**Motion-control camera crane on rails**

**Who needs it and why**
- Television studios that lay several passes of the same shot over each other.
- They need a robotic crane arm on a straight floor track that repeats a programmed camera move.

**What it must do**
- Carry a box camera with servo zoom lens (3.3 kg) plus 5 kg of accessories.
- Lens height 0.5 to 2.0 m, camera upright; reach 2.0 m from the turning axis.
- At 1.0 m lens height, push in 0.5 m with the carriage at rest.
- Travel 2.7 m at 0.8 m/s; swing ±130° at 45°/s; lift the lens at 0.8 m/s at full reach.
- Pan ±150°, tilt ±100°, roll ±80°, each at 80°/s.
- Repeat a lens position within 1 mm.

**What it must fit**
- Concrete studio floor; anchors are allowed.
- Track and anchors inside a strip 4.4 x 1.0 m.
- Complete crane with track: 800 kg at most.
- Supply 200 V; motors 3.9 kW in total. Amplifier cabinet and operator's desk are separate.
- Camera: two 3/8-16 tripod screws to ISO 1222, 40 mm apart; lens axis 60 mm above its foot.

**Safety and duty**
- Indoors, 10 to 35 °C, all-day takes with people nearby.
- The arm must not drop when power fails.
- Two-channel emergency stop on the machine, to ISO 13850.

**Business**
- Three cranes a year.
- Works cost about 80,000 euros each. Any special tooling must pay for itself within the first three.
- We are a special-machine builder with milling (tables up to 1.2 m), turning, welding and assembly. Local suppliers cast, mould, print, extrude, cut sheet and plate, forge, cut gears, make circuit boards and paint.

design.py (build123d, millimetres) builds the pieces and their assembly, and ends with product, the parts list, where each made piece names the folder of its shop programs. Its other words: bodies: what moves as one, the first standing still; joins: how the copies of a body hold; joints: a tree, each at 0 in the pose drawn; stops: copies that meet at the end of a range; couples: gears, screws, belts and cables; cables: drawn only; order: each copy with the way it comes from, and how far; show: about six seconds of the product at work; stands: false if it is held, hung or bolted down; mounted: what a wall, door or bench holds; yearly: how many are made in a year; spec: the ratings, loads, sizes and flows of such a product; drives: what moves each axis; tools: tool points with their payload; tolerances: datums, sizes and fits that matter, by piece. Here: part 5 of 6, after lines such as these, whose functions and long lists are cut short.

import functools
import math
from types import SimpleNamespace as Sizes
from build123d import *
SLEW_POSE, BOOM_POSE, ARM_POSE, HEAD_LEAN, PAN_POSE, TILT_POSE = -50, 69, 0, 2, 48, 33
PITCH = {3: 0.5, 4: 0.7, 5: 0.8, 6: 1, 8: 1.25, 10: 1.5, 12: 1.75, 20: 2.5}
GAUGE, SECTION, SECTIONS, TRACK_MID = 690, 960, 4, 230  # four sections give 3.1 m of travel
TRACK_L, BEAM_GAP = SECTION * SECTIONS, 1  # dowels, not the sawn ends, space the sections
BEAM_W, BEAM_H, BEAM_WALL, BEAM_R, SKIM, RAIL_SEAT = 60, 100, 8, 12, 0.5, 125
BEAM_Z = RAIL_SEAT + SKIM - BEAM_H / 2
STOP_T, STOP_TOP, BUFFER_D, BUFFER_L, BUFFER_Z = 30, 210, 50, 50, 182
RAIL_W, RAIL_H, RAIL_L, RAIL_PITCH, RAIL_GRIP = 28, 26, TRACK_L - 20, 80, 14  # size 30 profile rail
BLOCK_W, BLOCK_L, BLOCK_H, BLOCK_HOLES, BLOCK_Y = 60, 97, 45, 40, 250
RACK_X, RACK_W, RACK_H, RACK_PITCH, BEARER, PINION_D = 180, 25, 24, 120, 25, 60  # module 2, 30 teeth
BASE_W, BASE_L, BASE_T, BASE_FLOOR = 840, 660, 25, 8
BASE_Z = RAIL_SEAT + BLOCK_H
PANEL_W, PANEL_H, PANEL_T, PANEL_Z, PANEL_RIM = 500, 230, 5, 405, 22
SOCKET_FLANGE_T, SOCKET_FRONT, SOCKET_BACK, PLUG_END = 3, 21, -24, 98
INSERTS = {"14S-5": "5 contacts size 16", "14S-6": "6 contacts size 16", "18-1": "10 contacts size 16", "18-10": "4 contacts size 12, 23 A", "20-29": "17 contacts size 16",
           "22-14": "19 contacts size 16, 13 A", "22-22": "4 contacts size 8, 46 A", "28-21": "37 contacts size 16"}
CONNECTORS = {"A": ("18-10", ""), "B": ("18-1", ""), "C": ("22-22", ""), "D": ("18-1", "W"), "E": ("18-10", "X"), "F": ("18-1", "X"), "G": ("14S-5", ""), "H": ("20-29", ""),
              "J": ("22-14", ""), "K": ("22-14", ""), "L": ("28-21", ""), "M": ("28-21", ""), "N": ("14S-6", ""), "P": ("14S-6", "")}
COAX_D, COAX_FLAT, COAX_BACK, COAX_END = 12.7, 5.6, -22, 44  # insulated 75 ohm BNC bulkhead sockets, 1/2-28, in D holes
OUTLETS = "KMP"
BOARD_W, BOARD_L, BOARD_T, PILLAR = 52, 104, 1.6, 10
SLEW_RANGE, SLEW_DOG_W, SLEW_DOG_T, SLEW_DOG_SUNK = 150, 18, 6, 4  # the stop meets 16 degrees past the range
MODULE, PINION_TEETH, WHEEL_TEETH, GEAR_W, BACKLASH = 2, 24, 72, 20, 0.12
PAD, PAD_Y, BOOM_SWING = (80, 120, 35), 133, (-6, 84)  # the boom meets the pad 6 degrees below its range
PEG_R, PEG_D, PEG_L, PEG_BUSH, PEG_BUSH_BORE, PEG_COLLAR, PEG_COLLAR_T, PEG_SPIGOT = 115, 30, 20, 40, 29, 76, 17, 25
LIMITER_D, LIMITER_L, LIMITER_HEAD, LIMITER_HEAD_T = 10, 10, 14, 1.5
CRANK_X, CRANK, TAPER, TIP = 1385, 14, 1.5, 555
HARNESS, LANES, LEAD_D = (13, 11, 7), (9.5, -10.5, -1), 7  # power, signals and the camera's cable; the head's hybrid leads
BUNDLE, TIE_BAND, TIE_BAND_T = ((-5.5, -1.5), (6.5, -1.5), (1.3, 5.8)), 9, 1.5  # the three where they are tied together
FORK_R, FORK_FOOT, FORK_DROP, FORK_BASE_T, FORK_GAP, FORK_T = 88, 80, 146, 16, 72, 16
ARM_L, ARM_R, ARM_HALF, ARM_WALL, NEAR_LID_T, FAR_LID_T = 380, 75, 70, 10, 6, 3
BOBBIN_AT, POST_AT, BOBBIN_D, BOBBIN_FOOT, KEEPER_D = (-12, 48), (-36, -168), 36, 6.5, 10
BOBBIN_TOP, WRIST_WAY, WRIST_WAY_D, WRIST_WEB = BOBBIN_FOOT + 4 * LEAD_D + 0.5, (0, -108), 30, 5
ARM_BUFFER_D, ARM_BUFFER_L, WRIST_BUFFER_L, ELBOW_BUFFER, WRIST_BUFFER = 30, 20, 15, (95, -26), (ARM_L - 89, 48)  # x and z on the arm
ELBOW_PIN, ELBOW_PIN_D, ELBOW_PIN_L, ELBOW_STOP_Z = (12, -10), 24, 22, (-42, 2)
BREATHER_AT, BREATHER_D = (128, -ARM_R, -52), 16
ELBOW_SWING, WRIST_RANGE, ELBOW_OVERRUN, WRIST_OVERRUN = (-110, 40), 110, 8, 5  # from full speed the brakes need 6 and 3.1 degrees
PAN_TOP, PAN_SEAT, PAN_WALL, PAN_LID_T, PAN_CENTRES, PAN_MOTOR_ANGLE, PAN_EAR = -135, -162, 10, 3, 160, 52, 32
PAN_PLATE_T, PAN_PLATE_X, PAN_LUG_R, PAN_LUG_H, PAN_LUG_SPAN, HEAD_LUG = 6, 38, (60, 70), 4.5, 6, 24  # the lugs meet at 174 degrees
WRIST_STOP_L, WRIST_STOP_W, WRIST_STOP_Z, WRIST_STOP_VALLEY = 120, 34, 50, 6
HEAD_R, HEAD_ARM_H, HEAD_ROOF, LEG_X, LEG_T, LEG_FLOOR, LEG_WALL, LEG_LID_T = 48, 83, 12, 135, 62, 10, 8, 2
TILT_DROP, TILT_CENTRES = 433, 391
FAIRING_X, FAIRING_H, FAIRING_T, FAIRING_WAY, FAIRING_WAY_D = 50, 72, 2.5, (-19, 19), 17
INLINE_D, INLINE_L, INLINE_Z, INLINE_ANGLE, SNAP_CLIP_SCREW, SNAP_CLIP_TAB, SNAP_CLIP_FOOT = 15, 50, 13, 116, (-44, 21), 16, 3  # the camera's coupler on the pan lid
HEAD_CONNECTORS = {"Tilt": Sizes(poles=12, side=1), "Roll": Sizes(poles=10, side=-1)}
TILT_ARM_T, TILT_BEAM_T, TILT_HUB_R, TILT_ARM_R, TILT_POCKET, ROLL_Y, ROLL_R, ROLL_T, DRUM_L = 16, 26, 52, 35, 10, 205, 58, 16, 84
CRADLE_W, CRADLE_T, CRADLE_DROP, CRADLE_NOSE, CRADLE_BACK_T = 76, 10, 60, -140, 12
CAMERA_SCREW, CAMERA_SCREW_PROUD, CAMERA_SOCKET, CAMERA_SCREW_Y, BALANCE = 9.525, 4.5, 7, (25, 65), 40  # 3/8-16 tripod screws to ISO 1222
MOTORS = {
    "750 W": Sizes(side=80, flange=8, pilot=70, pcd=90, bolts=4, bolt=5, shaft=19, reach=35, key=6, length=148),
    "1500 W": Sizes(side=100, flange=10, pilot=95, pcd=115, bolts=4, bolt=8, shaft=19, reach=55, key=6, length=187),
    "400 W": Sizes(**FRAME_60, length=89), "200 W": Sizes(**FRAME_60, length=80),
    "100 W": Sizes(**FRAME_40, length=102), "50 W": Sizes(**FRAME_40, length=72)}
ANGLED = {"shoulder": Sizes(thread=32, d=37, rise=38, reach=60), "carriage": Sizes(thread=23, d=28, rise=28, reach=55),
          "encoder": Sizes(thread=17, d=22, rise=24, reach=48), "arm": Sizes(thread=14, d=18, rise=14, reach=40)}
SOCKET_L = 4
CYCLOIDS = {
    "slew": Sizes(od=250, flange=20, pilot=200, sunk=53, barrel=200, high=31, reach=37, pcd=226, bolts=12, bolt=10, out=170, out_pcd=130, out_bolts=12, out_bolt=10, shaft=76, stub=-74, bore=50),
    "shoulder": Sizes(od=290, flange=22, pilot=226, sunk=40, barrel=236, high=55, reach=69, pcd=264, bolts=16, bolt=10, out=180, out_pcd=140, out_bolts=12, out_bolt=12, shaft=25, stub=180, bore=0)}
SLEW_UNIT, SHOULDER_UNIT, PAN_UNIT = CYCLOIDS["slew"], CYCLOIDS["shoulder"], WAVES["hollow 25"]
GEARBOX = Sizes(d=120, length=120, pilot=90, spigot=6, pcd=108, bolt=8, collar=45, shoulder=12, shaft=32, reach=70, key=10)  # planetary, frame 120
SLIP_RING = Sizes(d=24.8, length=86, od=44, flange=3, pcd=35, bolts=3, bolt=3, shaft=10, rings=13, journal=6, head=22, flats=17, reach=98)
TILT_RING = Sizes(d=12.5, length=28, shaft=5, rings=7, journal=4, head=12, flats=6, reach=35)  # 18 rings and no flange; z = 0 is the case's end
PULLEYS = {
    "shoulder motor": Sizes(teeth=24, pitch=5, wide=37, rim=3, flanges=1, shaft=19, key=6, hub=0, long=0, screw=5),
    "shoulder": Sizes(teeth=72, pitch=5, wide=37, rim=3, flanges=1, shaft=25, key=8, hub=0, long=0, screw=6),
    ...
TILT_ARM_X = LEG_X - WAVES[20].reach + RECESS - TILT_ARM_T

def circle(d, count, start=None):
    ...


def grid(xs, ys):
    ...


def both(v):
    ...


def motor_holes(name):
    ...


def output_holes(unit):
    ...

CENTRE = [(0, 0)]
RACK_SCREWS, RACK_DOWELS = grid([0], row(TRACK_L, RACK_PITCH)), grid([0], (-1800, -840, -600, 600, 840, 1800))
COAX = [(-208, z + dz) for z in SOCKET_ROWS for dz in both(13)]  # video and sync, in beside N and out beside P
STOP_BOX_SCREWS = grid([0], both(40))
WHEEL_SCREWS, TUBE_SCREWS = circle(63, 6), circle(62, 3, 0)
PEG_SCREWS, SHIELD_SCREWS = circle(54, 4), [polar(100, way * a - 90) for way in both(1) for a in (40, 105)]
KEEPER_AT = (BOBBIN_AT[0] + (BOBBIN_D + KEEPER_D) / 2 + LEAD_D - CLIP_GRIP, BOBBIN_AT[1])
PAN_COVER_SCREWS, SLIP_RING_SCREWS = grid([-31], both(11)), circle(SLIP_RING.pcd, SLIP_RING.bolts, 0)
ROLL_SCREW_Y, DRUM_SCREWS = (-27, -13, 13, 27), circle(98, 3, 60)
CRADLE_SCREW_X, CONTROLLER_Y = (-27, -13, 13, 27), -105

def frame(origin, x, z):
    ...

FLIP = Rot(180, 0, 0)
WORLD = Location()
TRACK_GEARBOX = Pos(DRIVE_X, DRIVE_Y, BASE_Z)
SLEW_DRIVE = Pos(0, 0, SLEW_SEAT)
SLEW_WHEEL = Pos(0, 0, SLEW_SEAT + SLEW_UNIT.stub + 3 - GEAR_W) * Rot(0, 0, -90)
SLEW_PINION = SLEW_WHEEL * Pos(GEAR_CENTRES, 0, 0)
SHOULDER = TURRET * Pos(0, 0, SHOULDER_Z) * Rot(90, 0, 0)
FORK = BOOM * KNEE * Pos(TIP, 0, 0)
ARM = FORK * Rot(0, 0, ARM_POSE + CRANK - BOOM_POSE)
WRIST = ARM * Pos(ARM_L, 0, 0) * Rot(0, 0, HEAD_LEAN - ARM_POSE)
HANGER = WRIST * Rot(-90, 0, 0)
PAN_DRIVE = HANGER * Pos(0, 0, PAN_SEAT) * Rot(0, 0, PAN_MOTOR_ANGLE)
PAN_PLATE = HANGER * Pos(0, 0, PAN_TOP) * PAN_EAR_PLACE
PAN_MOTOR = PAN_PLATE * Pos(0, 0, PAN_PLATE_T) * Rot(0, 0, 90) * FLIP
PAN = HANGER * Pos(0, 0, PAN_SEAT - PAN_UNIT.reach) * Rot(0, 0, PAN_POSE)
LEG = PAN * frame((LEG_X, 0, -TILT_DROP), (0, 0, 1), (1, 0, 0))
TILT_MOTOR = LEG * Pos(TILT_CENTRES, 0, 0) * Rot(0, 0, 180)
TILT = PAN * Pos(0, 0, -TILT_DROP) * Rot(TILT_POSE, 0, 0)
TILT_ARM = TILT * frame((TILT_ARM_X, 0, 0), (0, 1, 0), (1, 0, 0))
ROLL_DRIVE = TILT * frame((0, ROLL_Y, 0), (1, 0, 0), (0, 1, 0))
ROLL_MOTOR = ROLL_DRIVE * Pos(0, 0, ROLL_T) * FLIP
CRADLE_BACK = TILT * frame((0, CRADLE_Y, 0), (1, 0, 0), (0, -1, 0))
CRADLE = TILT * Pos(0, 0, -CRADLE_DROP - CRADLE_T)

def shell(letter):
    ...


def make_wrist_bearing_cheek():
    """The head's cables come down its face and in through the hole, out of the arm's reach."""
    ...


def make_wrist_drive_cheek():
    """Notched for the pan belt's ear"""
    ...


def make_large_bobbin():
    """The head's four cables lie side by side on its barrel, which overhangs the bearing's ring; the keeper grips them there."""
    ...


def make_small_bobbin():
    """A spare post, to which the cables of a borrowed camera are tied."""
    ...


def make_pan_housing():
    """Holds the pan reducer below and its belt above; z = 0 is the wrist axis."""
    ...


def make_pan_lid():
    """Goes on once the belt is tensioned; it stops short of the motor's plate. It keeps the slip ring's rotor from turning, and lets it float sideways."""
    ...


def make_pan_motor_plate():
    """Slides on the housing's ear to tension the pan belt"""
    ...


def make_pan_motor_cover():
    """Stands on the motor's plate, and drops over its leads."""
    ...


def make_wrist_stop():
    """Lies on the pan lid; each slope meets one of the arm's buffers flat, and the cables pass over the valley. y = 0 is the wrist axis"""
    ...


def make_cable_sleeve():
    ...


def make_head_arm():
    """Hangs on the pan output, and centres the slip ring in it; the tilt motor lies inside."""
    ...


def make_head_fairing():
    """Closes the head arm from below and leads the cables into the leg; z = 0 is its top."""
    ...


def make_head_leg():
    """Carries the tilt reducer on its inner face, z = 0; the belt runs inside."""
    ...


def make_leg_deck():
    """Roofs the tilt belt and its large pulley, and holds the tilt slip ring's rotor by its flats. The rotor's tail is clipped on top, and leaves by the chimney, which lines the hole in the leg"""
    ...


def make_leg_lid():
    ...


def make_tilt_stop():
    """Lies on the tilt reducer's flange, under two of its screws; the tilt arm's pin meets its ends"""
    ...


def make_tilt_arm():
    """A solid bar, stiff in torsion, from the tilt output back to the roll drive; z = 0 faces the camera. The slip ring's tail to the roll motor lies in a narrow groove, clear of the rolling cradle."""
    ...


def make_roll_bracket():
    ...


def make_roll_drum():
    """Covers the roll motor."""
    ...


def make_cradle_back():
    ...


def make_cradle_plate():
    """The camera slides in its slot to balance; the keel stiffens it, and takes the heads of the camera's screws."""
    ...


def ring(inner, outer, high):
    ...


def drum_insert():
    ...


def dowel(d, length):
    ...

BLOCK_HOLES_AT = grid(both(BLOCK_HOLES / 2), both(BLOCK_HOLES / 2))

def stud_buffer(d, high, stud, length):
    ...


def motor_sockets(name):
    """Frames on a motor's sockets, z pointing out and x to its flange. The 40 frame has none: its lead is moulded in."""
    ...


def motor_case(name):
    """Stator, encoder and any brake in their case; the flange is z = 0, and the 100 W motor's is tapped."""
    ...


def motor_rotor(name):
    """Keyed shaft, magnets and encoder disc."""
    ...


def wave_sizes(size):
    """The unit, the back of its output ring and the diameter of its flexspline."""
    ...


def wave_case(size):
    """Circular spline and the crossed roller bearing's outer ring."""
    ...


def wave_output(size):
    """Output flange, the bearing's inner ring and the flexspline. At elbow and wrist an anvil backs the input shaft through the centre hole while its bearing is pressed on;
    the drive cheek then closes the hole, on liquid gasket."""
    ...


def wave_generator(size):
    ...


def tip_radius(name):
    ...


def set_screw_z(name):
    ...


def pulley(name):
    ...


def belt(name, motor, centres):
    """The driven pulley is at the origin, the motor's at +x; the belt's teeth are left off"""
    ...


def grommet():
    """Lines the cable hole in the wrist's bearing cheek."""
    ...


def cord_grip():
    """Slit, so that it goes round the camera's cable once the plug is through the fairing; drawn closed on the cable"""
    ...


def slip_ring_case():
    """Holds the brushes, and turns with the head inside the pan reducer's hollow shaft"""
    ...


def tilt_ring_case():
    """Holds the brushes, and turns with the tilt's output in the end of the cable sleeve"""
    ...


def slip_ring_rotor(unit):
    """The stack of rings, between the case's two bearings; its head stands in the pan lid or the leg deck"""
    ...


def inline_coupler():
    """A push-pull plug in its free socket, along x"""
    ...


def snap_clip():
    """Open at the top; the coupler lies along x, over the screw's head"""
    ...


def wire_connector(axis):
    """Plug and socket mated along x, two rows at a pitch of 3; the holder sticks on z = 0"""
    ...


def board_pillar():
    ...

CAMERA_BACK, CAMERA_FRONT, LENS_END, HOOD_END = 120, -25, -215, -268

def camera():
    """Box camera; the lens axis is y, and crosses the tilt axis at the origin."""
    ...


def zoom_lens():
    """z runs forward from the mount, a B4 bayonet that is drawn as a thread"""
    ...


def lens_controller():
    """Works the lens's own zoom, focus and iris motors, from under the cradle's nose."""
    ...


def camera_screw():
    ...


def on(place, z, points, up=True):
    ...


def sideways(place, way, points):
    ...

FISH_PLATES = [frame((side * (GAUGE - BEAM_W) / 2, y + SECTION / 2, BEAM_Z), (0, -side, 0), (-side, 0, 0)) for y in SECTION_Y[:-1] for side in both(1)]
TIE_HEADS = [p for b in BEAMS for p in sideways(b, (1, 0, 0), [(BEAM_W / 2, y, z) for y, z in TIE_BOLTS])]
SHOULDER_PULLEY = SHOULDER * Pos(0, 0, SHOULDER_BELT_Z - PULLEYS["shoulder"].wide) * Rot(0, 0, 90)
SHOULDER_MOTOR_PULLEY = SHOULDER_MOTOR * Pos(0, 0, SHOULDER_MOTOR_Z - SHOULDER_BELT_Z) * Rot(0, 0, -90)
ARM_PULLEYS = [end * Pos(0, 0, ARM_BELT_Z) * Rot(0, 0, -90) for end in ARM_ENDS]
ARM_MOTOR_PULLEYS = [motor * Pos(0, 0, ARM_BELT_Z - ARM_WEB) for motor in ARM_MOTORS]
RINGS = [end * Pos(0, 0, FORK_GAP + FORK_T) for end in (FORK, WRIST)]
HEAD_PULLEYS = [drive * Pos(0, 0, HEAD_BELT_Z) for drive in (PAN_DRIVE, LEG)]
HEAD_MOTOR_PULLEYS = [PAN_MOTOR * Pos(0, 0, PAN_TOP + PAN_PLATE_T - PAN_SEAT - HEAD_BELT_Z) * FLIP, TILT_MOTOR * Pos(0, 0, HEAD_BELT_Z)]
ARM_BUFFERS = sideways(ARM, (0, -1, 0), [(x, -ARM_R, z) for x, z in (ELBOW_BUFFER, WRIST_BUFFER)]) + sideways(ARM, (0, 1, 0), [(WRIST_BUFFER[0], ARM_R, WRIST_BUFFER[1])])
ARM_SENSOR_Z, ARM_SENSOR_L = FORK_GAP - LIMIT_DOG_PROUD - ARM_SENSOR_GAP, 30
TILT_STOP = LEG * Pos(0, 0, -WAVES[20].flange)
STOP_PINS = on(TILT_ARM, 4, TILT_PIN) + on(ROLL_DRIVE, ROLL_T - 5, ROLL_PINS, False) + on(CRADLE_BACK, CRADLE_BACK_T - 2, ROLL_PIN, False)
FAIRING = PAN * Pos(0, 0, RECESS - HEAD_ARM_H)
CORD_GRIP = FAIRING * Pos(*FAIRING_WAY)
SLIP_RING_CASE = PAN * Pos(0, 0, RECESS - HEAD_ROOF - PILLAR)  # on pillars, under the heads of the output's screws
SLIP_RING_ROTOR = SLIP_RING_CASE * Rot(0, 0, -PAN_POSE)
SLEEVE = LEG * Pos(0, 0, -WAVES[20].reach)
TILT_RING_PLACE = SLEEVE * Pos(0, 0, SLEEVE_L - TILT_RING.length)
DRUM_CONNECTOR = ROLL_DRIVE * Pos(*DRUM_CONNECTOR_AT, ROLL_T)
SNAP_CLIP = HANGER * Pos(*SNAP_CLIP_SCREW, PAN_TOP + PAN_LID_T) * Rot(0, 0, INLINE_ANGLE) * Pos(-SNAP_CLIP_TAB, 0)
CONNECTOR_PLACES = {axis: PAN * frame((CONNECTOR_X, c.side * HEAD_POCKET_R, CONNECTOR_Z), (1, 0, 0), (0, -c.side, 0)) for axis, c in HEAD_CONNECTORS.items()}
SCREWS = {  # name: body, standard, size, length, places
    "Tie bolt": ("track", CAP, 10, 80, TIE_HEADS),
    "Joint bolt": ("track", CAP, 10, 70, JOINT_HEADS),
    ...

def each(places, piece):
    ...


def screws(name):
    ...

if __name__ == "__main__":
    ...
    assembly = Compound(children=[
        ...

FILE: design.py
        *each(ARM_BUFFERS[1:], stud_buffer(ARM_BUFFER_D, WRIST_BUFFER_L, 8, 10)),  # Wrist buffer
        *each(sideways(ARM, (0, 1, 0), [(ELBOW_PIN[0], ARM_R, ELBOW_PIN[1])]), stud_buffer(ELBOW_PIN_D, ELBOW_PIN_L, 12, 20)),  # Elbow stop pin
        WRIST * Pos(0, 0, FORK_GAP) * make_wrist_bearing_cheek(),  # Wrist bearing cheek-1
        WRIST * Pos(0, 0, -FORK_GAP - FORK_T) * make_wrist_drive_cheek(),  # Wrist drive cheek-1
        RINGS[1] * Pos(*BOBBIN_AT) * make_large_bobbin(),  # Large bobbin-1
        RINGS[1] * Pos(*KEEPER_AT) * ring(5.3, KEEPER_D, BOBBIN_TOP),  # Cable keeper-1
        RINGS[1] * Pos(*POST_AT) * make_small_bobbin(),  # Small bobbin-1
        HANGER * make_pan_housing(),  # Pan housing-1
        HANGER * Pos(0, 0, PAN_TOP) * make_pan_lid(),  # Pan lid-1
        WRIST * Pos(0, 0, WRIST_STOP_Z) * make_wrist_stop(),  # Wrist stop-1
        RINGS[1] * Pos(*WRIST_WAY, -WRIST_WEB) * grommet(),  # Grommet-1
        PAN_DRIVE * wave_case("hollow 25"),  # Pan reducer-1
        PAN * Pos(0, 0, PAN_UNIT.reach) * wave_output("hollow 25"),  # Pan flexspline-1
        PAN_DRIVE * wave_generator("hollow 25"),  # Pan wave generator-1
        SLIP_RING_CASE * slip_ring_case(),  # Slip ring-1
        SLIP_RING_ROTOR * slip_ring_rotor(SLIP_RING),  # Slip ring rotor-1
        *each(on(SLIP_RING_CASE, PILLAR, SLIP_RING_SCREWS, False), board_pillar()),  # Slip ring pillar
        SNAP_CLIP * snap_clip(),  # Coupler clip-1
        SNAP_CLIP * Pos(0, 0, INLINE_Z) * inline_coupler(),  # Camera coupler-1
        CONNECTOR_PLACES["Tilt"] * wire_connector("Tilt"),  # Tilt connector-1
        *each([CONNECTOR_PLACES["Roll"], DRUM_CONNECTOR], wire_connector("Roll")),  # Roll connector
        CORD_GRIP * cord_grip(),  # Cord grip-1
        HEAD_PULLEYS[0] * pulley("pan"),  # Pan pulley-1
        LEG * wave_case(20),  # Tilt reducer-1
        TILT_ARM * Pos(0, 0, LEG_X - TILT_ARM_X) * wave_output(20),  # Tilt flexspline-1
        LEG * wave_generator(20),  # Tilt wave generator-1
        SLEEVE * make_cable_sleeve(),  # Cable sleeve-1
        TILT_RING_PLACE * tilt_ring_case(),  # Tilt slip ring-1
        TILT_RING_PLACE * slip_ring_rotor(TILT_RING),  # Tilt slip ring rotor-1
        HEAD_PULLEYS[1] * pulley("tilt"),  # Tilt pulley-1
        *each(HEAD_MOTOR_PULLEYS, pulley("head motor")),  # Head motor pulley
        HEAD_PULLEYS[0] * belt("pan", "head", PAN_CENTRES),  # Pan belt-1
        HEAD_PULLEYS[1] * belt("tilt", "head", TILT_CENTRES),  # Tilt belt-1
        PAN_PLATE * make_pan_motor_plate(),  # Pan motor plate-1
        PAN_PLATE * Pos(0, 0, PAN_PLATE_T) * make_pan_motor_cover(),  # Pan motor cover-1
        PAN_MOTOR * motor_case("100 W"),  # Pan motor-1
        PAN_MOTOR * motor_rotor("100 W"),  # Pan rotor-1
        PAN * make_head_arm(),  # Head arm-1
        FAIRING * make_head_fairing(),  # Head fairing-1
        LEG * make_head_leg(),  # Head leg-1
        LEG * make_leg_deck(),  # Leg deck-1
        LEG * Pos(0, 0, LEG_T) * make_leg_lid(),  # Leg lid-1
        TILT_MOTOR * motor_case("100 W"),  # Tilt motor-1
        TILT_MOTOR * motor_rotor("100 W"),  # Tilt rotor-1
        TILT_ARM * make_tilt_arm(),  # Tilt arm-1
        TILT_STOP * make_tilt_stop(),  # Tilt stop-1
        *each(STOP_PINS, dowel(8, 30)),  # Stop pin
        ROLL_DRIVE * make_roll_bracket(),  # Roll bracket-1
        ROLL_DRIVE * wave_case(14),  # Roll reducer-1
        ROLL_DRIVE * wave_output(14),  # Roll flexspline-1
        ROLL_DRIVE * wave_generator(14),  # Roll wave generator-1
        ROLL_MOTOR * motor_case("50 W"),  # Roll motor-1
        ROLL_MOTOR * motor_rotor("50 W"),  # Roll rotor-1
        ROLL_DRIVE * Pos(0, 0, ROLL_T) * make_roll_drum(),  # Roll drum-1
        *each(on(ROLL_DRIVE, ROLL_T, DRUM_SCREWS, False), drum_insert()),  # Drum insert
        CRADLE_BACK * make_cradle_back(),  # Cradle back-1
        CRADLE * make_cradle_plate(),  # Cradle plate-1
        TILT * camera(),  # Camera-1
        TILT * frame((0, CAMERA_FRONT, 0), (1, 0, 0), (0, -1, 0)) * zoom_lens(),  # Zoom lens-1
        CRADLE * Pos(0, CONTROLLER_Y, 0) * lens_controller(),  # Lens controller-1
        *each(on(CRADLE, 0, grid([0], CAMERA_SCREW_Y), False), camera_screw()),  # Camera screw
        *screws("Tie bolt"),  # Tie bolt
        *screws("Joint bolt"),  # Joint bolt
        *screws("End stop bolt"),  # End stop bolt
        *screws("Bearer screw"),  # Bearer screw
        *screws("Rail screw"),  # Rail screw
        *screws("Rack screw"),  # Rack screw
        *screws("Dog screw"),  # Dog screw
        *screws("Block screw"),  # Block screw
        *screws("Post bolt"),  # Post bolt
        *screws("Base blanking screw"),  # Base blanking screw
        *screws("Deck screw"),  # Deck screw
        *screws("Panel screw"),  # Panel screw
        *screws("Socket screw"),  # Socket screw
        *screws("Hatch screw"),  # Hatch screw
        *screws("Station screw"),  # Station screw
        *screws("Outrigger screw"),  # Outrigger screw
        *screws("Clamp screw"),  # Clamp screw
        *screws("Slide screw"),  # Slide screw
        *screws("Gearbox screw"),  # Gearbox screw
        *screws("Track motor screw"),  # Track motor screw
        *screws("Guard screw"),  # Guard screw
        *screws("Base earth screw"),  # Base earth screw
        *screws("Box earth screw"),  # Box earth screw
        *screws("Base board screw"),  # Base board screw
        *screws("Base clip screw"),  # Base clip screw
        *screws("Slew plate screw"),  # Slew plate screw
        *screws("Slew case screw"),  # Slew case screw
        *screws("Gear case screw"),  # Gear case screw
        *screws("Slew motor screw"),  # Slew motor screw
        *screws("Wheel screw"),  # Wheel screw
        *screws("Slew pinion screw"),  # Slew pinion screw
        *screws("Turret screw"),  # Turret screw
        *screws("Slew dog screw"),  # Slew dog screw
        *screws("Tube screw"),  # Tube screw
        *screws("Shoe bolt"),  # Shoe bolt
        *screws("Near web bolt"),  # Near web bolt
        *screws("Far web bolt"),  # Far web bolt
        *screws("Pad screw"),  # Pad screw
        *screws("Peg screw"),  # Peg screw
        *screws("Shield screw"),  # Shield screw
        *screws("Junction screw"),  # Junction screw
        *screws("Turret earth screw"),  # Turret earth screw
        *screws("Riser screw"),  # Riser screw
        *screws("Loop clip screw"),  # Loop clip screw
        *screws("Web clip screw"),  # Web clip screw
        *screws("Carrier screw"),  # Carrier screw
        *screws("Pillar screw"),  # Pillar screw
        *screws("Shoulder motor screw"),  # Shoulder motor screw
        *screws("Tension screw"),  # Tension screw
        *screws("Shoulder brake screw"),  # Shoulder brake screw
        *screws("Cover screw"),  # Cover screw
        *screws("Housing screw"),  # Housing screw
        *screws("Shoulder pulley screw"),  # Shoulder pulley screw
        *screws("Shoulder motor pulley screw"),  # Shoulder motor pulley screw
        *screws("Shoulder case screw"),  # Shoulder case screw
        *screws("Pivot screw"),  # Pivot screw
        *screws("Shoulder dog screw"),  # Shoulder dog screw
        *screws("Boom earth screw"),  # Boom earth screw
        *screws("Lead clip screw"),  # Lead clip screw
        *screws("Boom bolt"),  # Boom bolt
        *screws("Clip screw"),  # Clip screw
        *screws("Tip bolt"),  # Tip bolt
        *screws("Fork screw"),  # Fork screw
        *screws("Fork blanking screw"),  # Fork blanking screw
        *screws("Rib screw"),  # Rib screw
        *screws("Elbow stop screw"),  # Elbow stop screw
        *screws("Elbow dog screw"),  # Elbow dog screw
        *screws("Elbow output screw"),  # Elbow output screw
        *screws("Elbow ring screw"),  # Elbow ring screw
        *screws("Elbow case screw"),  # Elbow case screw
        *screws("Wrist case screw"),  # Wrist case screw
        *screws("Arm brake screw"),  # Arm brake screw
        *screws("Arm motor screw"),  # Arm motor screw
        *screws("Arm board screw"),  # Arm board screw
        *screws("Terminal screw"),  # Terminal screw
        *screws("Arm earth screw"),  # Arm earth screw
        *screws("Trunnion screw"),  # Trunnion screw
        *screws("Trunnion plate screw"),  # Trunnion plate screw
        *screws("Belt lid screw"),  # Belt lid screw
        *screws("Coupler plate screw"),  # Coupler plate screw
        *screws("Tray screw"),  # Tray screw
        *screws("Motor lid screw"),  # Motor lid screw
        *screws("Coupler screw"),  # Coupler screw
        *screws("Arm clip screw"),  # Arm clip screw
        *screws("Elbow pulley screw"),  # Elbow pulley screw
        *screws("Wrist pulley screw"),  # Wrist pulley screw
        *screws("Elbow motor pulley screw"),  # Elbow motor pulley screw
        *screws("Wrist motor pulley screw"),  # Wrist motor pulley screw
        *screws("Wrist output screw"),  # Wrist output screw
        *screws("Wrist ring screw"),  # Wrist ring screw
        *screws("Cheek screw"),  # Cheek screw
        *screws("Wrist dog screw"),  # Wrist dog screw
        *screws("Bobbin screw"),  # Bobbin screw
        *screws("Guide screw"),  # Guide screw
        *screws("Hanger earth screw"),  # Hanger earth screw
        *screws("Pan case screw"),  # Pan case screw
        *screws("Pan lid screw"),  # Pan lid screw
        *screws("Coupler clip screw"),  # Coupler clip screw
        *screws("Wrist stop screw"),  # Wrist stop screw
        *screws("Pan plate screw"),  # Pan plate screw
        *screws("Pan motor screw"),  # Pan motor screw
        *screws("Pan cover screw"),  # Pan cover screw
        *screws("Pan pulley screw"),  # Pan pulley screw
        *screws("Pan motor pulley screw"),  # Pan motor pulley screw
        *screws("Pan output screw"),  # Pan output screw
        *screws("Slip ring screw"),  # Slip ring screw
        *screws("Leg screw"),  # Leg screw
        *screws("Leg lid screw"),  # Leg lid screw
        *screws("Head earth screw"),  # Head earth screw
        *screws("Leg deck screw"),  # Leg deck screw
        *screws("Fairing screw"),  # Fairing screw
        *screws("Tilt case screw"),  # Tilt case screw
        *screws("Tilt stop screw"),  # Tilt stop screw
        *screws("Tilt motor screw"),  # Tilt motor screw
        *screws("Tilt pulley screw"),  # Tilt pulley screw
        *screws("Tilt motor pulley screw"),  # Tilt motor pulley screw
        *screws("Tilt output screw"),  # Tilt output screw
        *screws("Bracket screw"),  # Bracket screw
        *screws("Yoke clip screw"),  # Yoke clip screw
        *screws("Roll case screw"),  # Roll case screw
        *screws("Roll motor screw"),  # Roll motor screw
        *screws("Drum screw"),  # Drum screw
        *screws("Yoke earth screw"),  # Yoke earth screw
        *screws("Roll output screw"),  # Roll output screw
        *screws("Cradle screw"),  # Cradle screw
        *screws("Controller screw"),  # Controller screw
    ])


# ================================================================ product
def point(place, x=0, y=0, z=0):
    return [round(v, 3) for v in (place * Pos(x, y, z)).position]


def heading(place, x=0, y=0, z=1):
    return [round(v, 6) for v in ((place * Pos(x, y, z)).position - place.position).normalized()]


def copies(name, first, last=None):
    """copies(name, n): the first n; copies(name, a, b): numbers a to b."""
    return [f"{name}-{k}" for k in (range(1, first + 1) if last is None else range(first, last + 1))]


def one(*names):
    return [name if name[-1].isdigit() else name + "-1" for name in names]


BLACK, SATIN_BLACK, BRIGHT, TRACK_GREY = "#242220 paint", "#1d1d1e paint", "aluminium", "#b9ad94 paint"
STEEL, ALLOY, SHEET_ALLOY = "mild steel S235", "aluminium 6061-T6", "aluminium 5052-H32"
MADE = {
    (STEEL, TRACK_GREY): ["Track beam", "Cross tie", "Rack bearer", "Fish plate"],
    (STEEL, BLACK): ["End stop", "Corner post", "Front wall", "Rear wall", "Side wall", "Cable outrigger", "Deck", "Cheek shoe", "Plain shoe", "Drive cheek", "Bearing cheek", "Turret web", "Rear web"],
    (STEEL, "zinc steel"): ["Track dog", "Slew dog", "Limit dog", "Medium nut plate"],
    ("steel C45", "zinc steel"): ["Crush sleeve"],
    ("alloy steel 42CrMo4", "steel"): ["Slew wheel", "Slew pinion"],
    ("steel C45", "blackened steel"): ["Shoulder pivot", "Stop peg", "Trunnion"],
    (SHEET_ALLOY, BLACK): ["Connector panel", "Service hatch", "Cover half", "Cover cap", "Boom near side", "Boom far side", "Boom top", "Boom bottom", "Diaphragm", "Gusset",
                           "Root flange", "Tip flange", "Motor lid", "Leg lid"],
    (ALLOY, SATIN_BLACK): ["Base plate", "Cable clamp", "Slew plate", "Turret base", "Clip riser", "Pivot housing", "Boom root", "Fork base", "Elbow stop", "Elbow drive cheek", "Elbow bearing cheek",
                           "Arm body", "Trunnion plate", "Belt lid", "Coupler plate", "Wrist bearing cheek", "Wrist drive cheek", "Wrist stop", "Pan housing", "Pan lid", "Pan motor plate", "Head arm", "Head leg",
                           "Tilt stop", "Tilt arm", "Roll bracket", "Cradle back", "Cradle plate"],
    (ALLOY, BRIGHT): ["Gearbox slide", "Gear case", "Plate pillar", "Motor plate", "Pulley housing", "Large bobbin", "Small bobbin"],
    ("acetal (POM)", "white plastic"): ["Cable tube", "Cable sleeve"],
    ("PA12", "#242220 plastic"): ["Pinion guard", "Groove shield", "Cable clip", "Belt tray", "Pan motor cover", "Head fairing", "Leg deck", "Roll drum", "Slew clip"],
    ("FR4", "green plastic"): ["Brake board"]}
pieces = {name: {"folder": name.lower().replace(" ", "_"), "material": material, "finish": finish} for (material, finish), names in MADE.items() for name in names}
pieces |= {name: {"folder": "bearing_ring", "material": ALLOY, "finish": finish} for name, finish in (("Elbow ring", "anodised aluminium"), ("Wrist ring", "black anodised aluminium"))}
pieces |= {name: {"bought": f"{standard} M{size}x{length}", "finish": "zinc steel" if "blanking" in name else "blackened steel"} for name, (_, standard, size, length, _) in SCREWS.items()}


def thread(d, z0, z1, at=CENTRE, male=False, pitch=None):
    return [{"male": male, "d": d, "pitch": pitch or PITCH[d], "from": [x, y, z0], "to": [x, y, z1]} for x, y in at]


def buy(name, what, finish, grams, material="steel", threads=(), **more):
    pieces[name] = {"bought": what, "finish": finish, "material": material, "grams": grams, **({"threads": list(threads)} if threads else {}), **more}


def buy_motor(axis, what, grams):
    name = f"AC servo motor 200 V {what}, 3000 rpm, 17-bit absolute encoder, shaft seal ({axis.lower()})"
    tapped = thread(4, 0, -MOTORS["100 W"].flange, motor_holes("100 W")) if what.startswith("100 W") else []
    tapped += [{"male": True, "d": ANGLED[kind].thread, "pitch": 1, "from": point(socket), "to": point(socket, z=SOCKET_L)} for kind, socket in motor_sockets(what[:what.index("W") + 1]).items()]
    buy(f"{axis} motor", name, "#2b2c2e paint", round(0.7 * grams), "aluminium", tapped)
    buy(f"{axis} rotor", name, "steel", round(0.3 * grams))


def buy_wave(axis, size, kind, ratio, grams):
    unit, back, _ = wave_sizes(size)
    name = f"strain wave reducer {kind}, {ratio}:1, with crossed roller bearing and lip seals"
    buy(f"{axis} reducer", name, "blackened steel", round(0.55 * grams))
    buy(f"{axis} flexspline", name, "steel", round(0.3 * grams), threads=thread(unit.out_bolt, -unit.reach, back - 2, output_holes(unit)))
    buy(f"{axis} wave generator", name, "steel", round(0.15 * grams))


def buy_cycloid(axis, ratio, grams, shaft):
    unit = CYCLOIDS[axis.lower()]
    name = f"cycloidal reducer {unit.od}, {ratio}:1, with angular contact bearings and lip seals"
    buy(f"{axis} reducer", name, "steel", round(0.45 * grams))
    buy(f"{axis} carrier", name, "steel", round(0.55 * grams - shaft), threads=thread(unit.out_bolt, unit.reach, unit.reach - 22, output_holes(unit)))
    buy(f"{axis} input shaft", name, "steel", shaft, threads=thread(5, unit.stub, unit.stub + 12, WHEEL_SCREWS) if unit.bore else ())


def buy_pulley(name, profile, grams, metal="aluminium"):
    wheel, z = PULLEYS[name], set_screw_z(name)
    tapped = {"male": False, "d": wheel.screw, "pitch": PITCH[wheel.screw], "from": [0, wheel.hub / 2 or tip_radius(name), z], "to": [0, wheel.shaft / 2, z]}
    buy(f"{name.capitalize()} pulley", f"timing pulley {profile}, {wheel.teeth} teeth, keyed bore {wheel.shaft}", metal, grams, metal, [tapped])


for axis, what, grams in (("Track", "750 W 2.4 Nm, medium inertia, with 24 V brake", 3300), ("Slew", "750 W 2.4 Nm, medium inertia, with 24 V brake", 3300), ("Shoulder", "1500 W 4.8 Nm", 5100),
                          ("Elbow", "400 W 1.27 Nm", 1200), ("Wrist", "200 W 0.64 Nm", 820), ("Pan", "100 W 0.32 Nm with 24 V brake", 680), ("Tilt", "100 W 0.32 Nm with 24 V brake", 680),
                          ("Roll", "50 W 0.16 Nm", 320)):
    buy_motor(axis, what, grams)
for unit in (("Elbow", 32, "size 32, high-torque series", 160, 3200), ("Wrist", 25, "size 25, high-torque series", 160, 1500), ("Pan", "hollow 25", "size 25, hollow shaft", 80, 1600),
             ("Tilt", 20, "size 20, high-torque series, hollow shaft", 100, 980), ("Roll", 14, "size 14", 100, 520)):
    buy_wave(*unit)
buy_cycloid("Slew", 120, 19500, 1900)
buy_cycloid("Shoulder", 160, 26400, 950)
for wheel in (("shoulder", "AT5", 900), ("shoulder motor", "AT5 with two hubs of 30", 270, "steel"), ("arm", "HTD 5M", 200), ("arm motor", "HTD 5M", 55),
              ("pan", "HTD 3M", 42), ("tilt", "HTD 3M", 35), ("head motor", "HTD 3M", 15)):
    buy_pulley(*wheel)
# The shoulder's belt may pull 2200 N, and its nine teeth in mesh 1000; the drive's peak asks 620. Its standing 576 N puts 270 on the small pulley's 6006 and 305 on its 6806.
for name, what, grams in (("Shoulder", "AT5 460 x 32, steel cord", 50), ("Arm", "HTD 5M 435 x 15", 28), ("Pan", "HTD 3M 447 x 9", 10), ("Tilt", "HTD 3M 891 x 9", 20)):
    buy(f"{name} belt", f"timing belt {what}", "black rubber", grams, "rubber")
for name, what, grams in (("Shoulder", "16 Nm 24 V 20 W", 1700), ("Arm", "3 Nm 24 V 9 W", 650)):
    buy(f"{name} brake", f"spring-applied brake {what}", "zinc steel", round(0.85 * grams))
    buy(f"{name} brake disc", f"spring-applied brake {what}", "steel", round(0.15 * grams))
for name, what, grams in (("Pivot", "ball bearing 6210-2RS, 50 x 90 x 20", 460), ("Fork", "ball bearing 6908-2RS, 40 x 62 x 12", 112),
                          ("Pulley", "ball bearing 6006-2Z, 30 x 55 x 13", 116), ("Outboard", "ball bearing 6806-2Z, 30 x 42 x 7", 26)):
    buy(f"{name} inner ring", what, "steel", round(0.35 * grams))
    buy(f"{name} outer ring", what, "steel", round(0.65 * grams))
# The track's gearbox permits 2500 N on its shaft for life and 4000 at most, and 95 N m; the drive asks 810 N, and at its peak 2290 N and 65 N m.
PLANETARY, RACK_SET = "planetary gearbox frame 120, 10:1, shaft 32, 95 Nm, 2500 N radial", "rack and pinion set, module 2, 30 teeth, hardened and ground"

buy("Track gearbox", PLANETARY, "blackened steel", 5100, threads=thread(GEARBOX.bolt, 0, 20, circle(GEARBOX.pcd, 4)) + thread(5, GEARBOX.length, GEARBOX.length - 12, motor_holes("750 W")))
buy("Track gearbox output", PLANETARY, "steel", 2100)
buy("Track gearbox input", PLANETARY, "steel", 300)
buy("Rack", RACK_SET, "steel", 17500)
buy("Track pinion", RACK_SET, "steel", 560)
buy("Rail", f"profile rail size 30, {RAIL_L} long", "blackened steel", 17100)
buy("Ball block", "linear guide ball block size 30 with wipers", "blackened steel", 880, threads=thread(8, BLOCK_H, BLOCK_H - 12, BLOCK_HOLES_AT))
buy("Levelling foot", "bolt-down levelling foot M12 with lock nut", "#b39a4a paint", 480, threads=thread(12, BEAM_Z - BEAM_H / 2, BEAM_Z - BEAM_H / 2 + 25, male=True))
# The buffers, the sleeved stop pins and the pads are urethane bonded to steel; the material given is that of the stud or plate
buy("Track buffer", "cellular urethane buffer 50 x 50, 150 J, with M8 stud", "#c87a28 plastic", 85, threads=thread(8, 0, -14, male=True))
for name, high in (("Arm", ARM_BUFFER_L), ("Wrist", WRIST_BUFFER_L)):
    buy(f"{name} buffer", f"urethane buffer {ARM_BUFFER_D} x {high}, 90 Shore A, with M8 stud", "black rubber", 12 + high, threads=thread(8, 0, -10, male=True))
buy("Elbow stop pin", "urethane-sleeved stop pin 24 with M12 stud, grade 10.9", "black rubber", 60, threads=thread(12, 0, -20, male=True))
buy("Stop pin", "hardened dowel pin ISO 8734, 8 x 30", "steel", 12)
buy("Slew stop", "urethane-sleeved stop pin 36 with M20 stud, grade 10.9", "#c87a28 plastic", 150, threads=thread(20, 0, -25, male=True))
buy("Shoulder pad", "urethane bumper 80 x 120 x 35 on a steel plate", "#c87a28 plastic", 600)
buy("Peg bush", f"urethane bush {PEG_BUSH_BORE} x {PEG_BUSH} x {PEG_L}, 95 Shore A", "#c87a28 plastic", 14, "polyurethane rubber")
buy("Shield sleeve", f"headed compression limiter sleeve for M6, {LIMITER_D} x {LIMITER_L}", "steel", 4)
buy("Clamp pad", "self-adhesive EPDM foam strip 20 x 12", "black rubber", 3, "foam")
buy("Lead clip", "P-clip for a cable of 4", "black plastic", 1, "PA6")
buy("Head lead clip", f"P-clip for a cable of {LEAD_D}", "black plastic", 1, "PA6")
buy("Cable tie", f"cable tie {TIE_BAND} wide", "black plastic", 2, "PA6")
buy("Cable keeper", f"round spacer {KEEPER_D} x 5.3 x {BOBBIN_TOP:g}", "black plastic", 3, "PA6")
buy("Earth lug", "ring terminal M5 for 2.5 mm2, with toothed washer", "copper", 3, "copper")
buy("Shaft seal", "radial shaft seal 45 x 62 x 8", "black rubber", 20, "rubber NBR")
for letter, (insert, keyed) in CONNECTORS.items():
    (fixed, free), s = "SP" if letter in OUTLETS else "PS", shell(letter)
    buy(f"Panel socket {letter}", f"flanged receptacle MS3102A{insert}{fixed}{keyed}, {INSERTS[insert]}", "zinc steel", round(s.flange ** 2 / 40), "aluminium",
        thread(s.thread, 6, SOCKET_FRONT, male=True, pitch=s.pitch))
    buy(f"Circular plug {letter}", f"circular plug MS3106A{insert}{free}{keyed}, {INSERTS[insert]}, with MS3057 cable clamp and bushing", "#a39a78 paint", round(s.nut ** 2 / 14), "aluminium",
        thread(s.thread, 8, SOCKET_FRONT, pitch=s.pitch))
buy("Coax socket", "insulated BNC bulkhead socket, 75 ohm, 1/2-28 with a flat", "chrome", 14, "brass", thread(COAX_D, 0, -PANEL_T - 5, male=True, pitch=0.907) + thread(9.6, 6, 16, male=True, pitch=2))
buy("Coax nut", "jam nut 1/2-28 with lock washer", "chrome", 3, "brass", thread(COAX_D, 0, 3, pitch=0.907))
buy("Coax plug", "BNC crimp plug, 75 ohm, with boot", "chrome", 12, "brass", thread(9.6, 7, 16, pitch=2))
for name, kind, what, grams in (("Shoulder motor", "shoulder", "4 poles, 250 V 30 A", 130), ("Carriage motor", "carriage", "6 poles, 250 V 20 A", 110),
                                ("Encoder", "encoder", "10 poles, screened", 50), ("Arm motor", "arm", "4 poles 250 V 10 A and 5 screened", 30)):
    buy(f"{name} plug", f"angled circular plug, {what}", "chrome", grams, "aluminium", thread(ANGLED[kind].thread, 0, SOCKET_L + 1, pitch=1))
buy("Power coupler", "keyed angled socket with its plug, 19 poles, 250 V 10 A", "chrome", 190, "brass")
buy("Signal coupler", "keyed angled socket with its plug, 32 poles, screened", "chrome", 120, "brass")
buy("Lead gland", f"cable gland M25 x 1.5 with a slit insert for three cables of {LEAD_D}", "chrome", 40, "brass", thread(25, 0, -NEAR_LID_T, male=True, pitch=1.5))
buy("Grommet", f"cable grommet for a {WRIST_WAY_D} hole in {WRIST_WEB} plate", "black rubber", 4, "rubber")
buy("Cord grip", f"slit strain relief grommet for a cable of {LEAD_D}, in a {FAIRING_WAY_D} hole", "black rubber", 2, "rubber")
CAPSULE = "capsule slip ring, gold contacts, 250 V: 10 ways of 5 A, 17 of 2 A and two 75 ohm coax for HD video; sheathed tails of torsion-rated robot cable, to length"
buy("Slip ring", CAPSULE, "black anodised aluminium", 70, "aluminium")
buy("Slip ring rotor", CAPSULE, "black plastic", 40, "PBT-GF30")
SMALL_CAPSULE = "capsule slip ring 12.5, gold contacts, 250 V: 4 ways of 4 A and 5 of 2 A; sheathed tails of torsion-rated robot cable, to length"
buy("Tilt slip ring", SMALL_CAPSULE, "black plastic", 6, "PC V0")
buy("Tilt slip ring rotor", SMALL_CAPSULE, "black plastic", 4, "PBT-GF30 V0")
buy("Camera coupler", "keyed in-line socket with its push-pull plug, 7 poles 3 A and two 75 ohm coax", "black anodised aluminium", 30, "aluminium")
buy("Coupler clip", f"snap-in clip for a round of {INLINE_D}", "black plastic", 2, "PA6")
for axis, connector in HEAD_CONNECTORS.items():
    buy(f"{axis} connector", f"keyed wire-to-wire socket with its latching plug, {connector.poles} poles, 250 V 5 A, in a self-adhesive holder", "black plastic", 6, "PA6 V0")
buy("Breather", "breather plug M16 x 1.5 with sintered filter", "chrome", 25, "brass", thread(BREATHER_D, 0, -ARM_WALL, male=True, pitch=1.5))
buy("Limit sensor", "flush inductive proximity sensor M12 x 1, range 4 mm, 24 V", "chrome", 30, "brass", thread(12, 0, 50, male=True, pitch=1))
buy("Sensor nut", "thin lock nut M12 x 1", "chrome", 4, "brass", thread(12, 0, 4, pitch=1))
buy("Arm sensor", "flush inductive proximity sensor M8 x 1, range 2 mm, 24 V", "chrome", 10, "brass", thread(8, 0, ARM_SENSOR_L - 8, male=True, pitch=1))
buy("Arm sensor nut", "thin lock nut M8 x 1", "chrome", 2, "brass", thread(8, 0, 4, pitch=1))
buy("Stop station", "emergency stop button in its box, two channels, 24 V 2 A", "#242220 plastic", 350, "PC", thread(5, 0, 15, STOP_BOX_SCREWS))
buy("Junction box", "multi-pole connector housing 250 V 10 A, with cord grips", "#8d8676 paint", 400, "aluminium")
buy("Terminal strip", "plug-in terminal strip, 48 poles, 250 V 10 A", "grey plastic", 45, "PA6")
for name in ("Board", "Slip ring"):
    buy(f"{name} pillar", "hexagon pillar M3 x 10, male and female", "brass", 2, "brass", thread(3, 0, -6, male=True) + thread(3, PILLAR, PILLAR - 6.5))
buy("Camera", "HD box camera 12 V 15 W, with sync input and a lens data outlet", "#8f8a7c paint", 1700, "aluminium", [t for y in CAMERA_SCREW_Y for t in thread(CAMERA_SCREW, -CRADLE_DROP, CAMERA_SOCKET - CRADLE_DROP, [(0, y)], pitch=1.5875)]
    + [{"male": False, "d": 50, "pitch": 0.75, "from": [0, CAMERA_FRONT, 0], "to": [0, CAMERA_FRONT + 11, 0]}])
buy("Zoom lens", "2/3 inch servo zoom lens with hood", "#19191a plastic", 1500, "aluminium", thread(50, 0, -8, male=True, pitch=0.75))
buy("Lens controller", "lens control unit 12 V 5 W, RS-422, with position feedback", "#19191a paint", 120, "aluminium")
buy("Camera screw", "camera screw 3/8-16, 14.5 long", "steel", 20, threads=thread(CAMERA_SCREW, 0, -CRADLE_T - CAMERA_SCREW_PROUD, male=True, pitch=1.5875))
pieces |= {f"{name} dowel": {"bought": f"ISO2338 {size}"} for name, size in (("Long", "8x28"), ("Short", "8x20"), ("Joint", "8x20"), ("Rack", "6x40"), ("Frame", "6x28"), ("Plate", "4x14"))}
pieces |= {f"{name} {part} ring": {"bought": f"BEARING {size}"} for name, size in (("Input", 6002), ("Steady", 6805)) for part in ("inner", "outer")}
pieces["Drum insert"] = {"bought": "INSERT M4x6"}

BOOM_PLATES = one("Boom near side", "Boom far side", "Boom top", "Boom bottom")
PANEL_SOCKETS, PLUGS = ([f"{name} {letter}-1" for letter in CONNECTORS] for name in ("Panel socket", "Circular plug"))
bodies = {
    "track": [],
    "carriage": one("Base plate", "Front wall", "Rear wall", "Connector panel", "Service hatch", "Stop station", "Cable outrigger", "Cable clamp", "Clamp pad", "Earth lug", "Brake board", "Gearbox slide",
                    "Pinion guard", "Track gearbox", "Track motor", "Deck", "Slew plate", "Slew stop", "Slew reducer", "Gear case", "Shaft seal", "Slew motor") + copies("Ball block", 4) + copies("Corner post", 4)
    + copies("Side wall", 2) + PANEL_SOCKETS + PLUGS + copies("Board pillar", 4) + copies("Limit sensor", 3) + copies("Sensor nut", 3) + copies("Long dowel", 2) + copies("Earth lug", 5, 6)
    + copies("Cable tie", 2) + copies("Carriage motor plug", 2) + copies("Encoder plug", 2) + one("Slew clip")
    + [c for part in ("socket", "nut", "plug") for c in copies(f"Coax {part}", len(COAX))],
    "track pinion": one("Track pinion", "Track gearbox output"),
    "track motor": one("Track rotor", "Track gearbox input"),
    "slew input": one("Slew input shaft", "Slew wheel"),
    "slew motor": one("Slew rotor", "Slew pinion"),
    "turret": one("Slew carrier", "Turret base", "Slew dog", "Cable tube", "Junction box", "Cheek shoe", "Plain shoe", "Drive cheek", "Bearing cheek", "Turret web", "Rear web", "Shoulder carrier", "Shoulder belt",
                  "Motor plate", "Steady outer ring", "Pulley housing", "Shoulder motor", "Shoulder brake", "Cover cap", "Pivot outer ring", "Pivot housing", "Limit sensor-4", "Sensor nut-4",
                  "Earth lug-2", "Clip riser", "Cable clip-5", "Shoulder pad", "Stop peg", "Peg bush", "Groove shield",
                  "Pulley outer ring", "Outboard outer ring", "Shoulder motor plug", "Encoder plug-3", "Slew clip-2")
    + copies("Long dowel", 3, 4) + copies("Frame dowel", 2) + copies("Plate pillar", 4) + copies("Cover half", 2) + copies("Shield sleeve", len(SHIELD_SCREWS)),
    "shoulder input": one("Shoulder input shaft", "Shoulder pulley", "Steady inner ring", "Shoulder brake disc"),
    "shoulder motor": one("Shoulder rotor", "Shoulder motor pulley", "Pulley inner ring", "Outboard inner ring"),
    "boom": one("Boom root", "Shoulder reducer", "Shoulder pivot", "Pivot inner ring", "Root flange", "Tip flange", "Fork base", "Elbow stop", "Elbow drive cheek", "Elbow bearing cheek", "Fork outer ring",
                "Elbow ring", "Elbow flexspline", "Earth lug-3", "Lead clip", "Cable tie-3")
    + BOOM_PLATES + copies("Short dowel", 2) + copies("Frame dowel", 3, 6) + copies("Diaphragm", 3) + copies("Gusset", 8) + copies("Cable clip", 4) + copies("Limit dog", 4),
    "arm": one("Arm body", "Belt lid", "Coupler plate", "Motor lid", "Elbow reducer", "Wrist reducer", "Elbow motor", "Wrist motor", "Terminal strip", "Power coupler", "Signal coupler", "Brake board-2")
    + [c for name in ("Trunnion plate", "Trunnion", "Fork inner ring", "Input outer ring", "Arm brake", "Arm belt", "Belt tray", "Medium nut plate", "Arm motor plug", "Arm sensor", "Arm sensor nut")
       for c in copies(name, 2)]
    + one("Lead gland", "Breather", "Head lead clip", "Elbow stop pin", "Arm buffer", "Earth lug-4") + copies("Wrist buffer", 2) + copies("Plate dowel", 4) + copies("Board pillar", 5, 8),
    "elbow input": one("Elbow wave generator", "Arm brake disc", "Arm pulley", "Input inner ring"),
    "elbow motor": one("Elbow rotor", "Arm motor pulley"),
    "wrist input": one("Wrist wave generator", "Arm brake disc-2", "Arm pulley-2", "Input inner ring-2"),
    "wrist motor": one("Wrist rotor", "Arm motor pulley-2"),
    "hanger": one("Wrist flexspline", "Wrist bearing cheek", "Wrist drive cheek", "Fork outer ring-2", "Wrist ring", "Large bobbin", "Small bobbin", "Cable keeper", "Grommet", "Earth lug-7",
                  "Pan housing", "Pan lid", "Wrist stop", "Pan reducer", "Pan belt", "Pan motor plate", "Pan motor", "Pan motor cover", "Slip ring rotor", "Coupler clip", "Camera coupler")
    + copies("Frame dowel", 7, 10) + copies("Limit dog", 5, 6),
    "pan input": one("Pan wave generator", "Pan pulley"),
    "pan motor": one("Pan rotor", "Head motor pulley"),
    "head": one("Pan flexspline", "Slip ring", "Head arm", "Head fairing", "Head leg", "Leg deck", "Leg lid", "Tilt reducer", "Tilt stop", "Tilt belt", "Tilt motor", "Earth lug-8")
    + one("Tilt connector", "Roll connector", "Cord grip", "Tilt slip ring rotor") + copies("Slip ring pillar", SLIP_RING.bolts) + copies("Lead clip", 4, 5),
    "tilt input": one("Tilt wave generator", "Tilt pulley"),
    "tilt motor": one("Tilt rotor", "Head motor pulley-2"),
    "yoke": one("Tilt flexspline", "Cable sleeve", "Tilt slip ring", "Tilt arm", "Roll bracket", "Roll reducer", "Roll motor", "Roll connector-2", "Roll drum", "Earth lug-9")
    + copies("Drum insert", 3) + copies("Stop pin", 3) + copies("Lead clip", 2, 3),
    "roll motor": one("Roll rotor", "Roll wave generator"),
    "cradle": one("Roll flexspline", "Cradle back", "Stop pin-4", "Cradle plate", "Camera", "Zoom lens", "Lens controller") + copies("Camera screw", 2)}
for name, (body, _, _, _, places) in SCREWS.items():
    bodies[body] += copies(name, len(places))


def joined(how, first, *others):
    return [[*one(first, other), how] for other in others]


joins = [  # the carriage box and the turret's cheeks are MIG welded, the boom and the cover TIG welded
    *joined("weld", "Front wall", "Corner post-1", "Corner post-3"), *joined("weld", "Rear wall", "Corner post-2", "Corner post-4"),
    *joined("weld", "Side wall-1", "Corner post-1", "Corner post-2"), *joined("weld", "Side wall-2", "Corner post-3", "Corner post-4"),
    *joined("weld", "Drive cheek", "Cheek shoe-1"), *joined("weld", "Bearing cheek", "Plain shoe"),
    *joined("weld", "Cover cap", "Cover half-1", "Cover half-2"), *joined("weld", "Cover half-1", "Cover half-2"),
    *joined("weld", "Boom far side", "Boom top", "Boom bottom", *copies("Diaphragm", 3)), *joined("weld", "Boom near side", "Boom top", "Boom bottom"),
    *joined("weld", "Boom top", *copies("Diaphragm", 3), "Gusset-3", "Gusset-4"), *joined("weld", "Boom bottom", *copies("Diaphragm", 3), "Gusset-1", "Gusset-2"),
    *joined("weld", "Boom far side", "Gusset-5", "Gusset-6"), *joined("weld", "Boom near side", "Gusset-7", "Gusset-8"),
    *joined("weld", "Root flange", *BOOM_PLATES, *copies("Gusset", 8)), *joined("weld", "Tip flange", *BOOM_PLATES),
    *joined("press", "Deck", *copies("Long dowel", 2)), *joined("press", "Turret base", *copies("Long dowel", 3, 4)), *joined("press", "Boom root", *copies("Short dowel", 2)),
    *[join for k in range(len(FISH_PLATES)) for join in joined("press", f"Fish plate-{k + 1}", *copies("Joint dowel", 2 * k + 1, 2 * k + 2))],
    *joined("press", "Rack bearer", *copies("Rack dowel", len(RACK_DOWELS))), *joined("press", "Arm body", *copies("Plate dowel", 4)),
    *joined("press", "Bearing cheek", *copies("Frame dowel", 2)), *joined("press", "Elbow drive cheek", *copies("Frame dowel", 3, 4)),
    *joined("press", "Fork base", *copies("Frame dowel", 5, 6)), *joined("press", "Pan housing", *copies("Frame dowel", 7, 10)),
    *joined("press", "Tilt arm", "Stop pin-1"), *joined("press", "Roll bracket", *copies("Stop pin", 2, 3)), *joined("press", "Cradle back", "Stop pin-4"),
    *joined("press", "Shoulder input shaft", "Steady inner ring"), *joined("press", "Track gearbox output", "Track pinion"),
    *joined("press", "Shoulder motor pulley", "Pulley inner ring", "Outboard inner ring"),
    *joined("press", "Gear case", "Shaft seal"), *joined("press", "Shoulder pivot", "Pivot inner ring"), *joined("glue", "Cable clamp", "Clamp pad"),
    *joined("press", "Roll drum", *copies("Drum insert", 3)),  # the knurled inserts are melted in
    *joined("snap", "Coupler clip", "Camera coupler"), *joined("glue", "Head arm", "Tilt connector", "Roll connector"),
    *joined("press", "Cable sleeve", "Tilt flexspline", "Tilt slip ring"), *joined("glue", "Roll bracket", "Roll connector-2"),
    *joined("press", "Trunnion-1", "Fork inner ring-1"), *joined("press", "Trunnion-2", "Fork inner ring-2"),
    *joined("press", "Elbow wave generator", "Input inner ring-1"), *joined("press", "Wrist wave generator", "Input inner ring-2")]

# Each pair is set and screwed tight, and its dowel holes are drilled and reamed through both; the first piece's are then opened to a sliding fit, and the two stay a pair.
REAMED_TOGETHER = [["Slew plate", "Deck"], ["Pivot housing", "Bearing cheek"], ["Elbow bearing cheek", "Fork base"], ["Wrist bearing cheek", "Pan housing"]]


def hinge(name, parent, child, place, span=None):
    return {"name": name, "type": "hinge", "on": parent, "moves": child, "at": point(place), "axis": heading(place), **({"range": span} if span else {})}


def rotor(name, parent, place):
    return hinge(name, parent, name, place)


TRAVEL = [TRACK_MID + way * ((TRACK_L - BEAM_GAP) / 2 - BUFFER_L - BASE_L / 2) for way in both(1)]
joints = [  # the ranges are the controller's, which also keeps the head off the boom and the floor where they combine
    {"name": "track", "type": "slide", "on": "track", "moves": "carriage", "at": [0, 0, BASE_Z], "axis": [0, 1, 0], "range": TRAVEL},
    hinge("slew", "carriage", "turret", SLEW_DRIVE, [a - SLEW_POSE for a in both(SLEW_RANGE)]),
    hinge("shoulder", "turret", "boom", SHOULDER, [a - BOOM_POSE for a in BOOM_SWING]),
    hinge("elbow", "boom", "arm", FORK, [a + BOOM_POSE - CRANK - ARM_POSE for a in ELBOW_SWING]),
    hinge("wrist", "arm", "hanger", WRIST, [a + 90 + ARM_POSE - HEAD_LEAN for a in both(WRIST_RANGE)]),
    hinge("pan", "hanger", "head", PAN, list(both(170))),
    hinge("tilt", "head", "yoke", LEG, [a - TILT_POSE for a in both(120)]),
    hinge("roll", "yoke", "cradle", ROLL_DRIVE, list(both(90))),
    rotor("track pinion", "carriage", TRACK_GEARBOX), rotor("track motor", "carriage", TRACK_GEARBOX),
    rotor("slew input", "carriage", SLEW_WHEEL), rotor("slew motor", "carriage", SLEW_PINION),
    rotor("shoulder input", "turret", SHOULDER_PULLEY), rotor("shoulder motor", "turret", SHOULDER_MOTOR_PULLEY * FLIP),
    rotor("elbow input", "arm", ARM_PULLEYS[0]), rotor("elbow motor", "arm", ARM_MOTOR_PULLEYS[0]),
    rotor("wrist input", "arm", ARM_PULLEYS[1]), rotor("wrist motor", "arm", ARM_MOTOR_PULLEYS[1]),
    rotor("pan input", "hanger", HEAD_PULLEYS[0]), rotor("pan motor", "hanger", HEAD_MOTOR_PULLEYS[0] * FLIP),
    rotor("tilt input", "head", HEAD_PULLEYS[1]), rotor("tilt motor", "head", HEAD_MOTOR_PULLEYS[1]),
    rotor("roll motor", "yoke", ROLL_DRIVE)]


def reducer(follows, drive, ratio, *between):
    return {"follows": follows, "drive": drive, "ratio": ratio, "between": one(*between), "unit": True}


def belted(axis, small, large, loop):
    return {"follows": f"{axis} motor", "drive": f"{axis} input", "between": one(small, large), "belt": one(loop)[0]}


couples = [
    reducer("track pinion", "track", -360 / (math.pi * PINION_D), "Track pinion", "Rack"),
    reducer("track motor", "track pinion", 10, "Track gearbox input", "Track gearbox output"),
    reducer("slew input", "slew", -120, "Slew input shaft", "Slew carrier"),
    {"follows": "slew motor", "drive": "slew input", "ratio": -WHEEL_TEETH / PINION_TEETH, "between": one("Slew pinion", "Slew wheel")},
    reducer("shoulder input", "shoulder", -160, "Shoulder input shaft", "Shoulder reducer"), belted("shoulder", "Shoulder motor pulley", "Shoulder pulley", "Shoulder belt"),
    reducer("elbow input", "elbow", 160, "Elbow wave generator", "Elbow flexspline"), belted("elbow", "Arm motor pulley", "Arm pulley", "Arm belt"),
    reducer("wrist input", "wrist", -160, "Wrist wave generator", "Wrist flexspline"), belted("wrist", "Arm motor pulley-2", "Arm pulley-2", "Arm belt-2"),
    reducer("pan input", "pan", -80, "Pan wave generator", "Pan flexspline"), belted("pan", "Head motor pulley", "Pan pulley", "Pan belt"),
    reducer("tilt input", "tilt", -100, "Tilt wave generator", "Tilt flexspline"), belted("tilt", "Head motor pulley-2", "Tilt pulley", "Tilt belt"),
    reducer("roll motor", "roll", -100, "Roll wave generator", "Roll flexspline")]

# Rated: the motor's torque times the ratio and the gearing's efficiency, or the reducer's permitted average torque where that is lower.
# The elbow's and the wrist's reducers permit 281 and 140, and hold 178 and 87 at 2000 rpm for their catalogue life; their inputs turn at 1070 at most.
drives = [{"joint": axis.lower(), "by": one(f"{axis} motor", f"{axis} rotor"), "rated": rated, "peak": peak, "speed": speed, "brake": brake}
          for axis, rated, peak, speed, brake in (("Track", 760, 2150, 940, True), ("Slew", 640, 1900, 50, True), ("Shoulder", 1570, 3900, 25, True), ("Elbow", 260, 480, 40, True),
                                                  ("Wrist", 130, 229, 40, True), ("Pan", 40, 120, 90, True), ("Tilt", 40, 107, 90, True), ("Roll", 9, 28, 90, False))]


# ---------------------------------------------------------------- order of assembly
UP, DOWN, LEFT, RIGHT, FORE, AFT = (0, 0, 1), (0, 0, -1), (-1, 0, 0), (1, 0, 0), (0, -1, 0), (0, 1, 0)


def put(names, place=None, way=UP, travel=60):
    names = [n if n[0] == "@" else one(n)[0] for n in ([names] if isinstance(names, str) else names)]
    return {"put": names, **({"from": heading(place, *way), "travel": travel} if place is not None else {})}


def slipped(names, place, *moves):
    return {"put": names, "path": [[round(v, 3) for v in (place * Pos(*move)).position - place.position] for move in moves]}


def flange_bolts(name, place, way):
    """They come in from beside the boom, then along their holes."""
    return [slipped(copies(name, first, first + 3), place, (0, 0, 45 * way), (side * 500, 0, 0)) for first, side in ((1, -1), (5, 1))]


def fasten(name, *numbers):
    """One step for each way in which these screws point."""
    _, _, size, length, places = SCREWS[name]
    ways = {}
    for k in numbers or range(1, len(places) + 1):
        ways.setdefault(tuple(round(v, 4) + 0 for v in heading(places[k - 1])), []).append(f"{name}-{k}")
    return [{"put": names, "from": list(way), "travel": length + 2 * size} for way, names in ways.items()]


def group(name, *steps):
    return {"group": name, "steps": [s for step in steps for s in (step if isinstance(step, list) else [step])]}


def belt_on(name):
    """With the motor slid in, the endless belt is hooked over its flanged pulley and walked onto the plain one, in full view"""
    return {"put": one(name), "in_place": "wound"}


def motor_with_pulley(axis, wheel, place, *more):
    return group(f"{axis.lower()} motor", put([f"{axis} motor", f"{axis} rotor"]), put(wheel, place), fasten(f"{axis} motor pulley screw"), *more)


def sleeved(name, first):
    """Four of the track's bolts, each through its crush sleeve."""
    sleeve = first + len(TIE_HEADS) * (name == "Joint bolt")
    return [put(copies("Crush sleeve", sleeve, sleeve + 3), SCREWS[name][-1][first - 1]), *fasten(name, *range(first, first + 4))]


def track_section(k):
    left, right = f"Track beam-{2 * k + 1}", f"Track beam-{2 * k + 2}"
    return group(f"section {k + 1}", put(left), put(copies("Cross tie", 2 * k + 1, 2 * k + 2), WORLD, RIGHT), sleeved("Tie bolt", 8 * k + 1),
                 put(right, WORLD, RIGHT), sleeved("Tie bolt", 8 * k + 5), put(copies("Levelling foot", 4 * k + 1, 4 * k + 4), WORLD, DOWN))


def fish_plate(k):
    place = FISH_PLATES[k]
    return [group(f"fish plate {k + 1}", put(f"Fish plate-{k + 1}"), put(copies("Joint dowel", 2 * k + 1, 2 * k + 2), place, DOWN, 30)),
            put(f"@fish plate {k + 1}", place, UP, 30), *sleeved("Joint bolt", 4 * k + 1)]
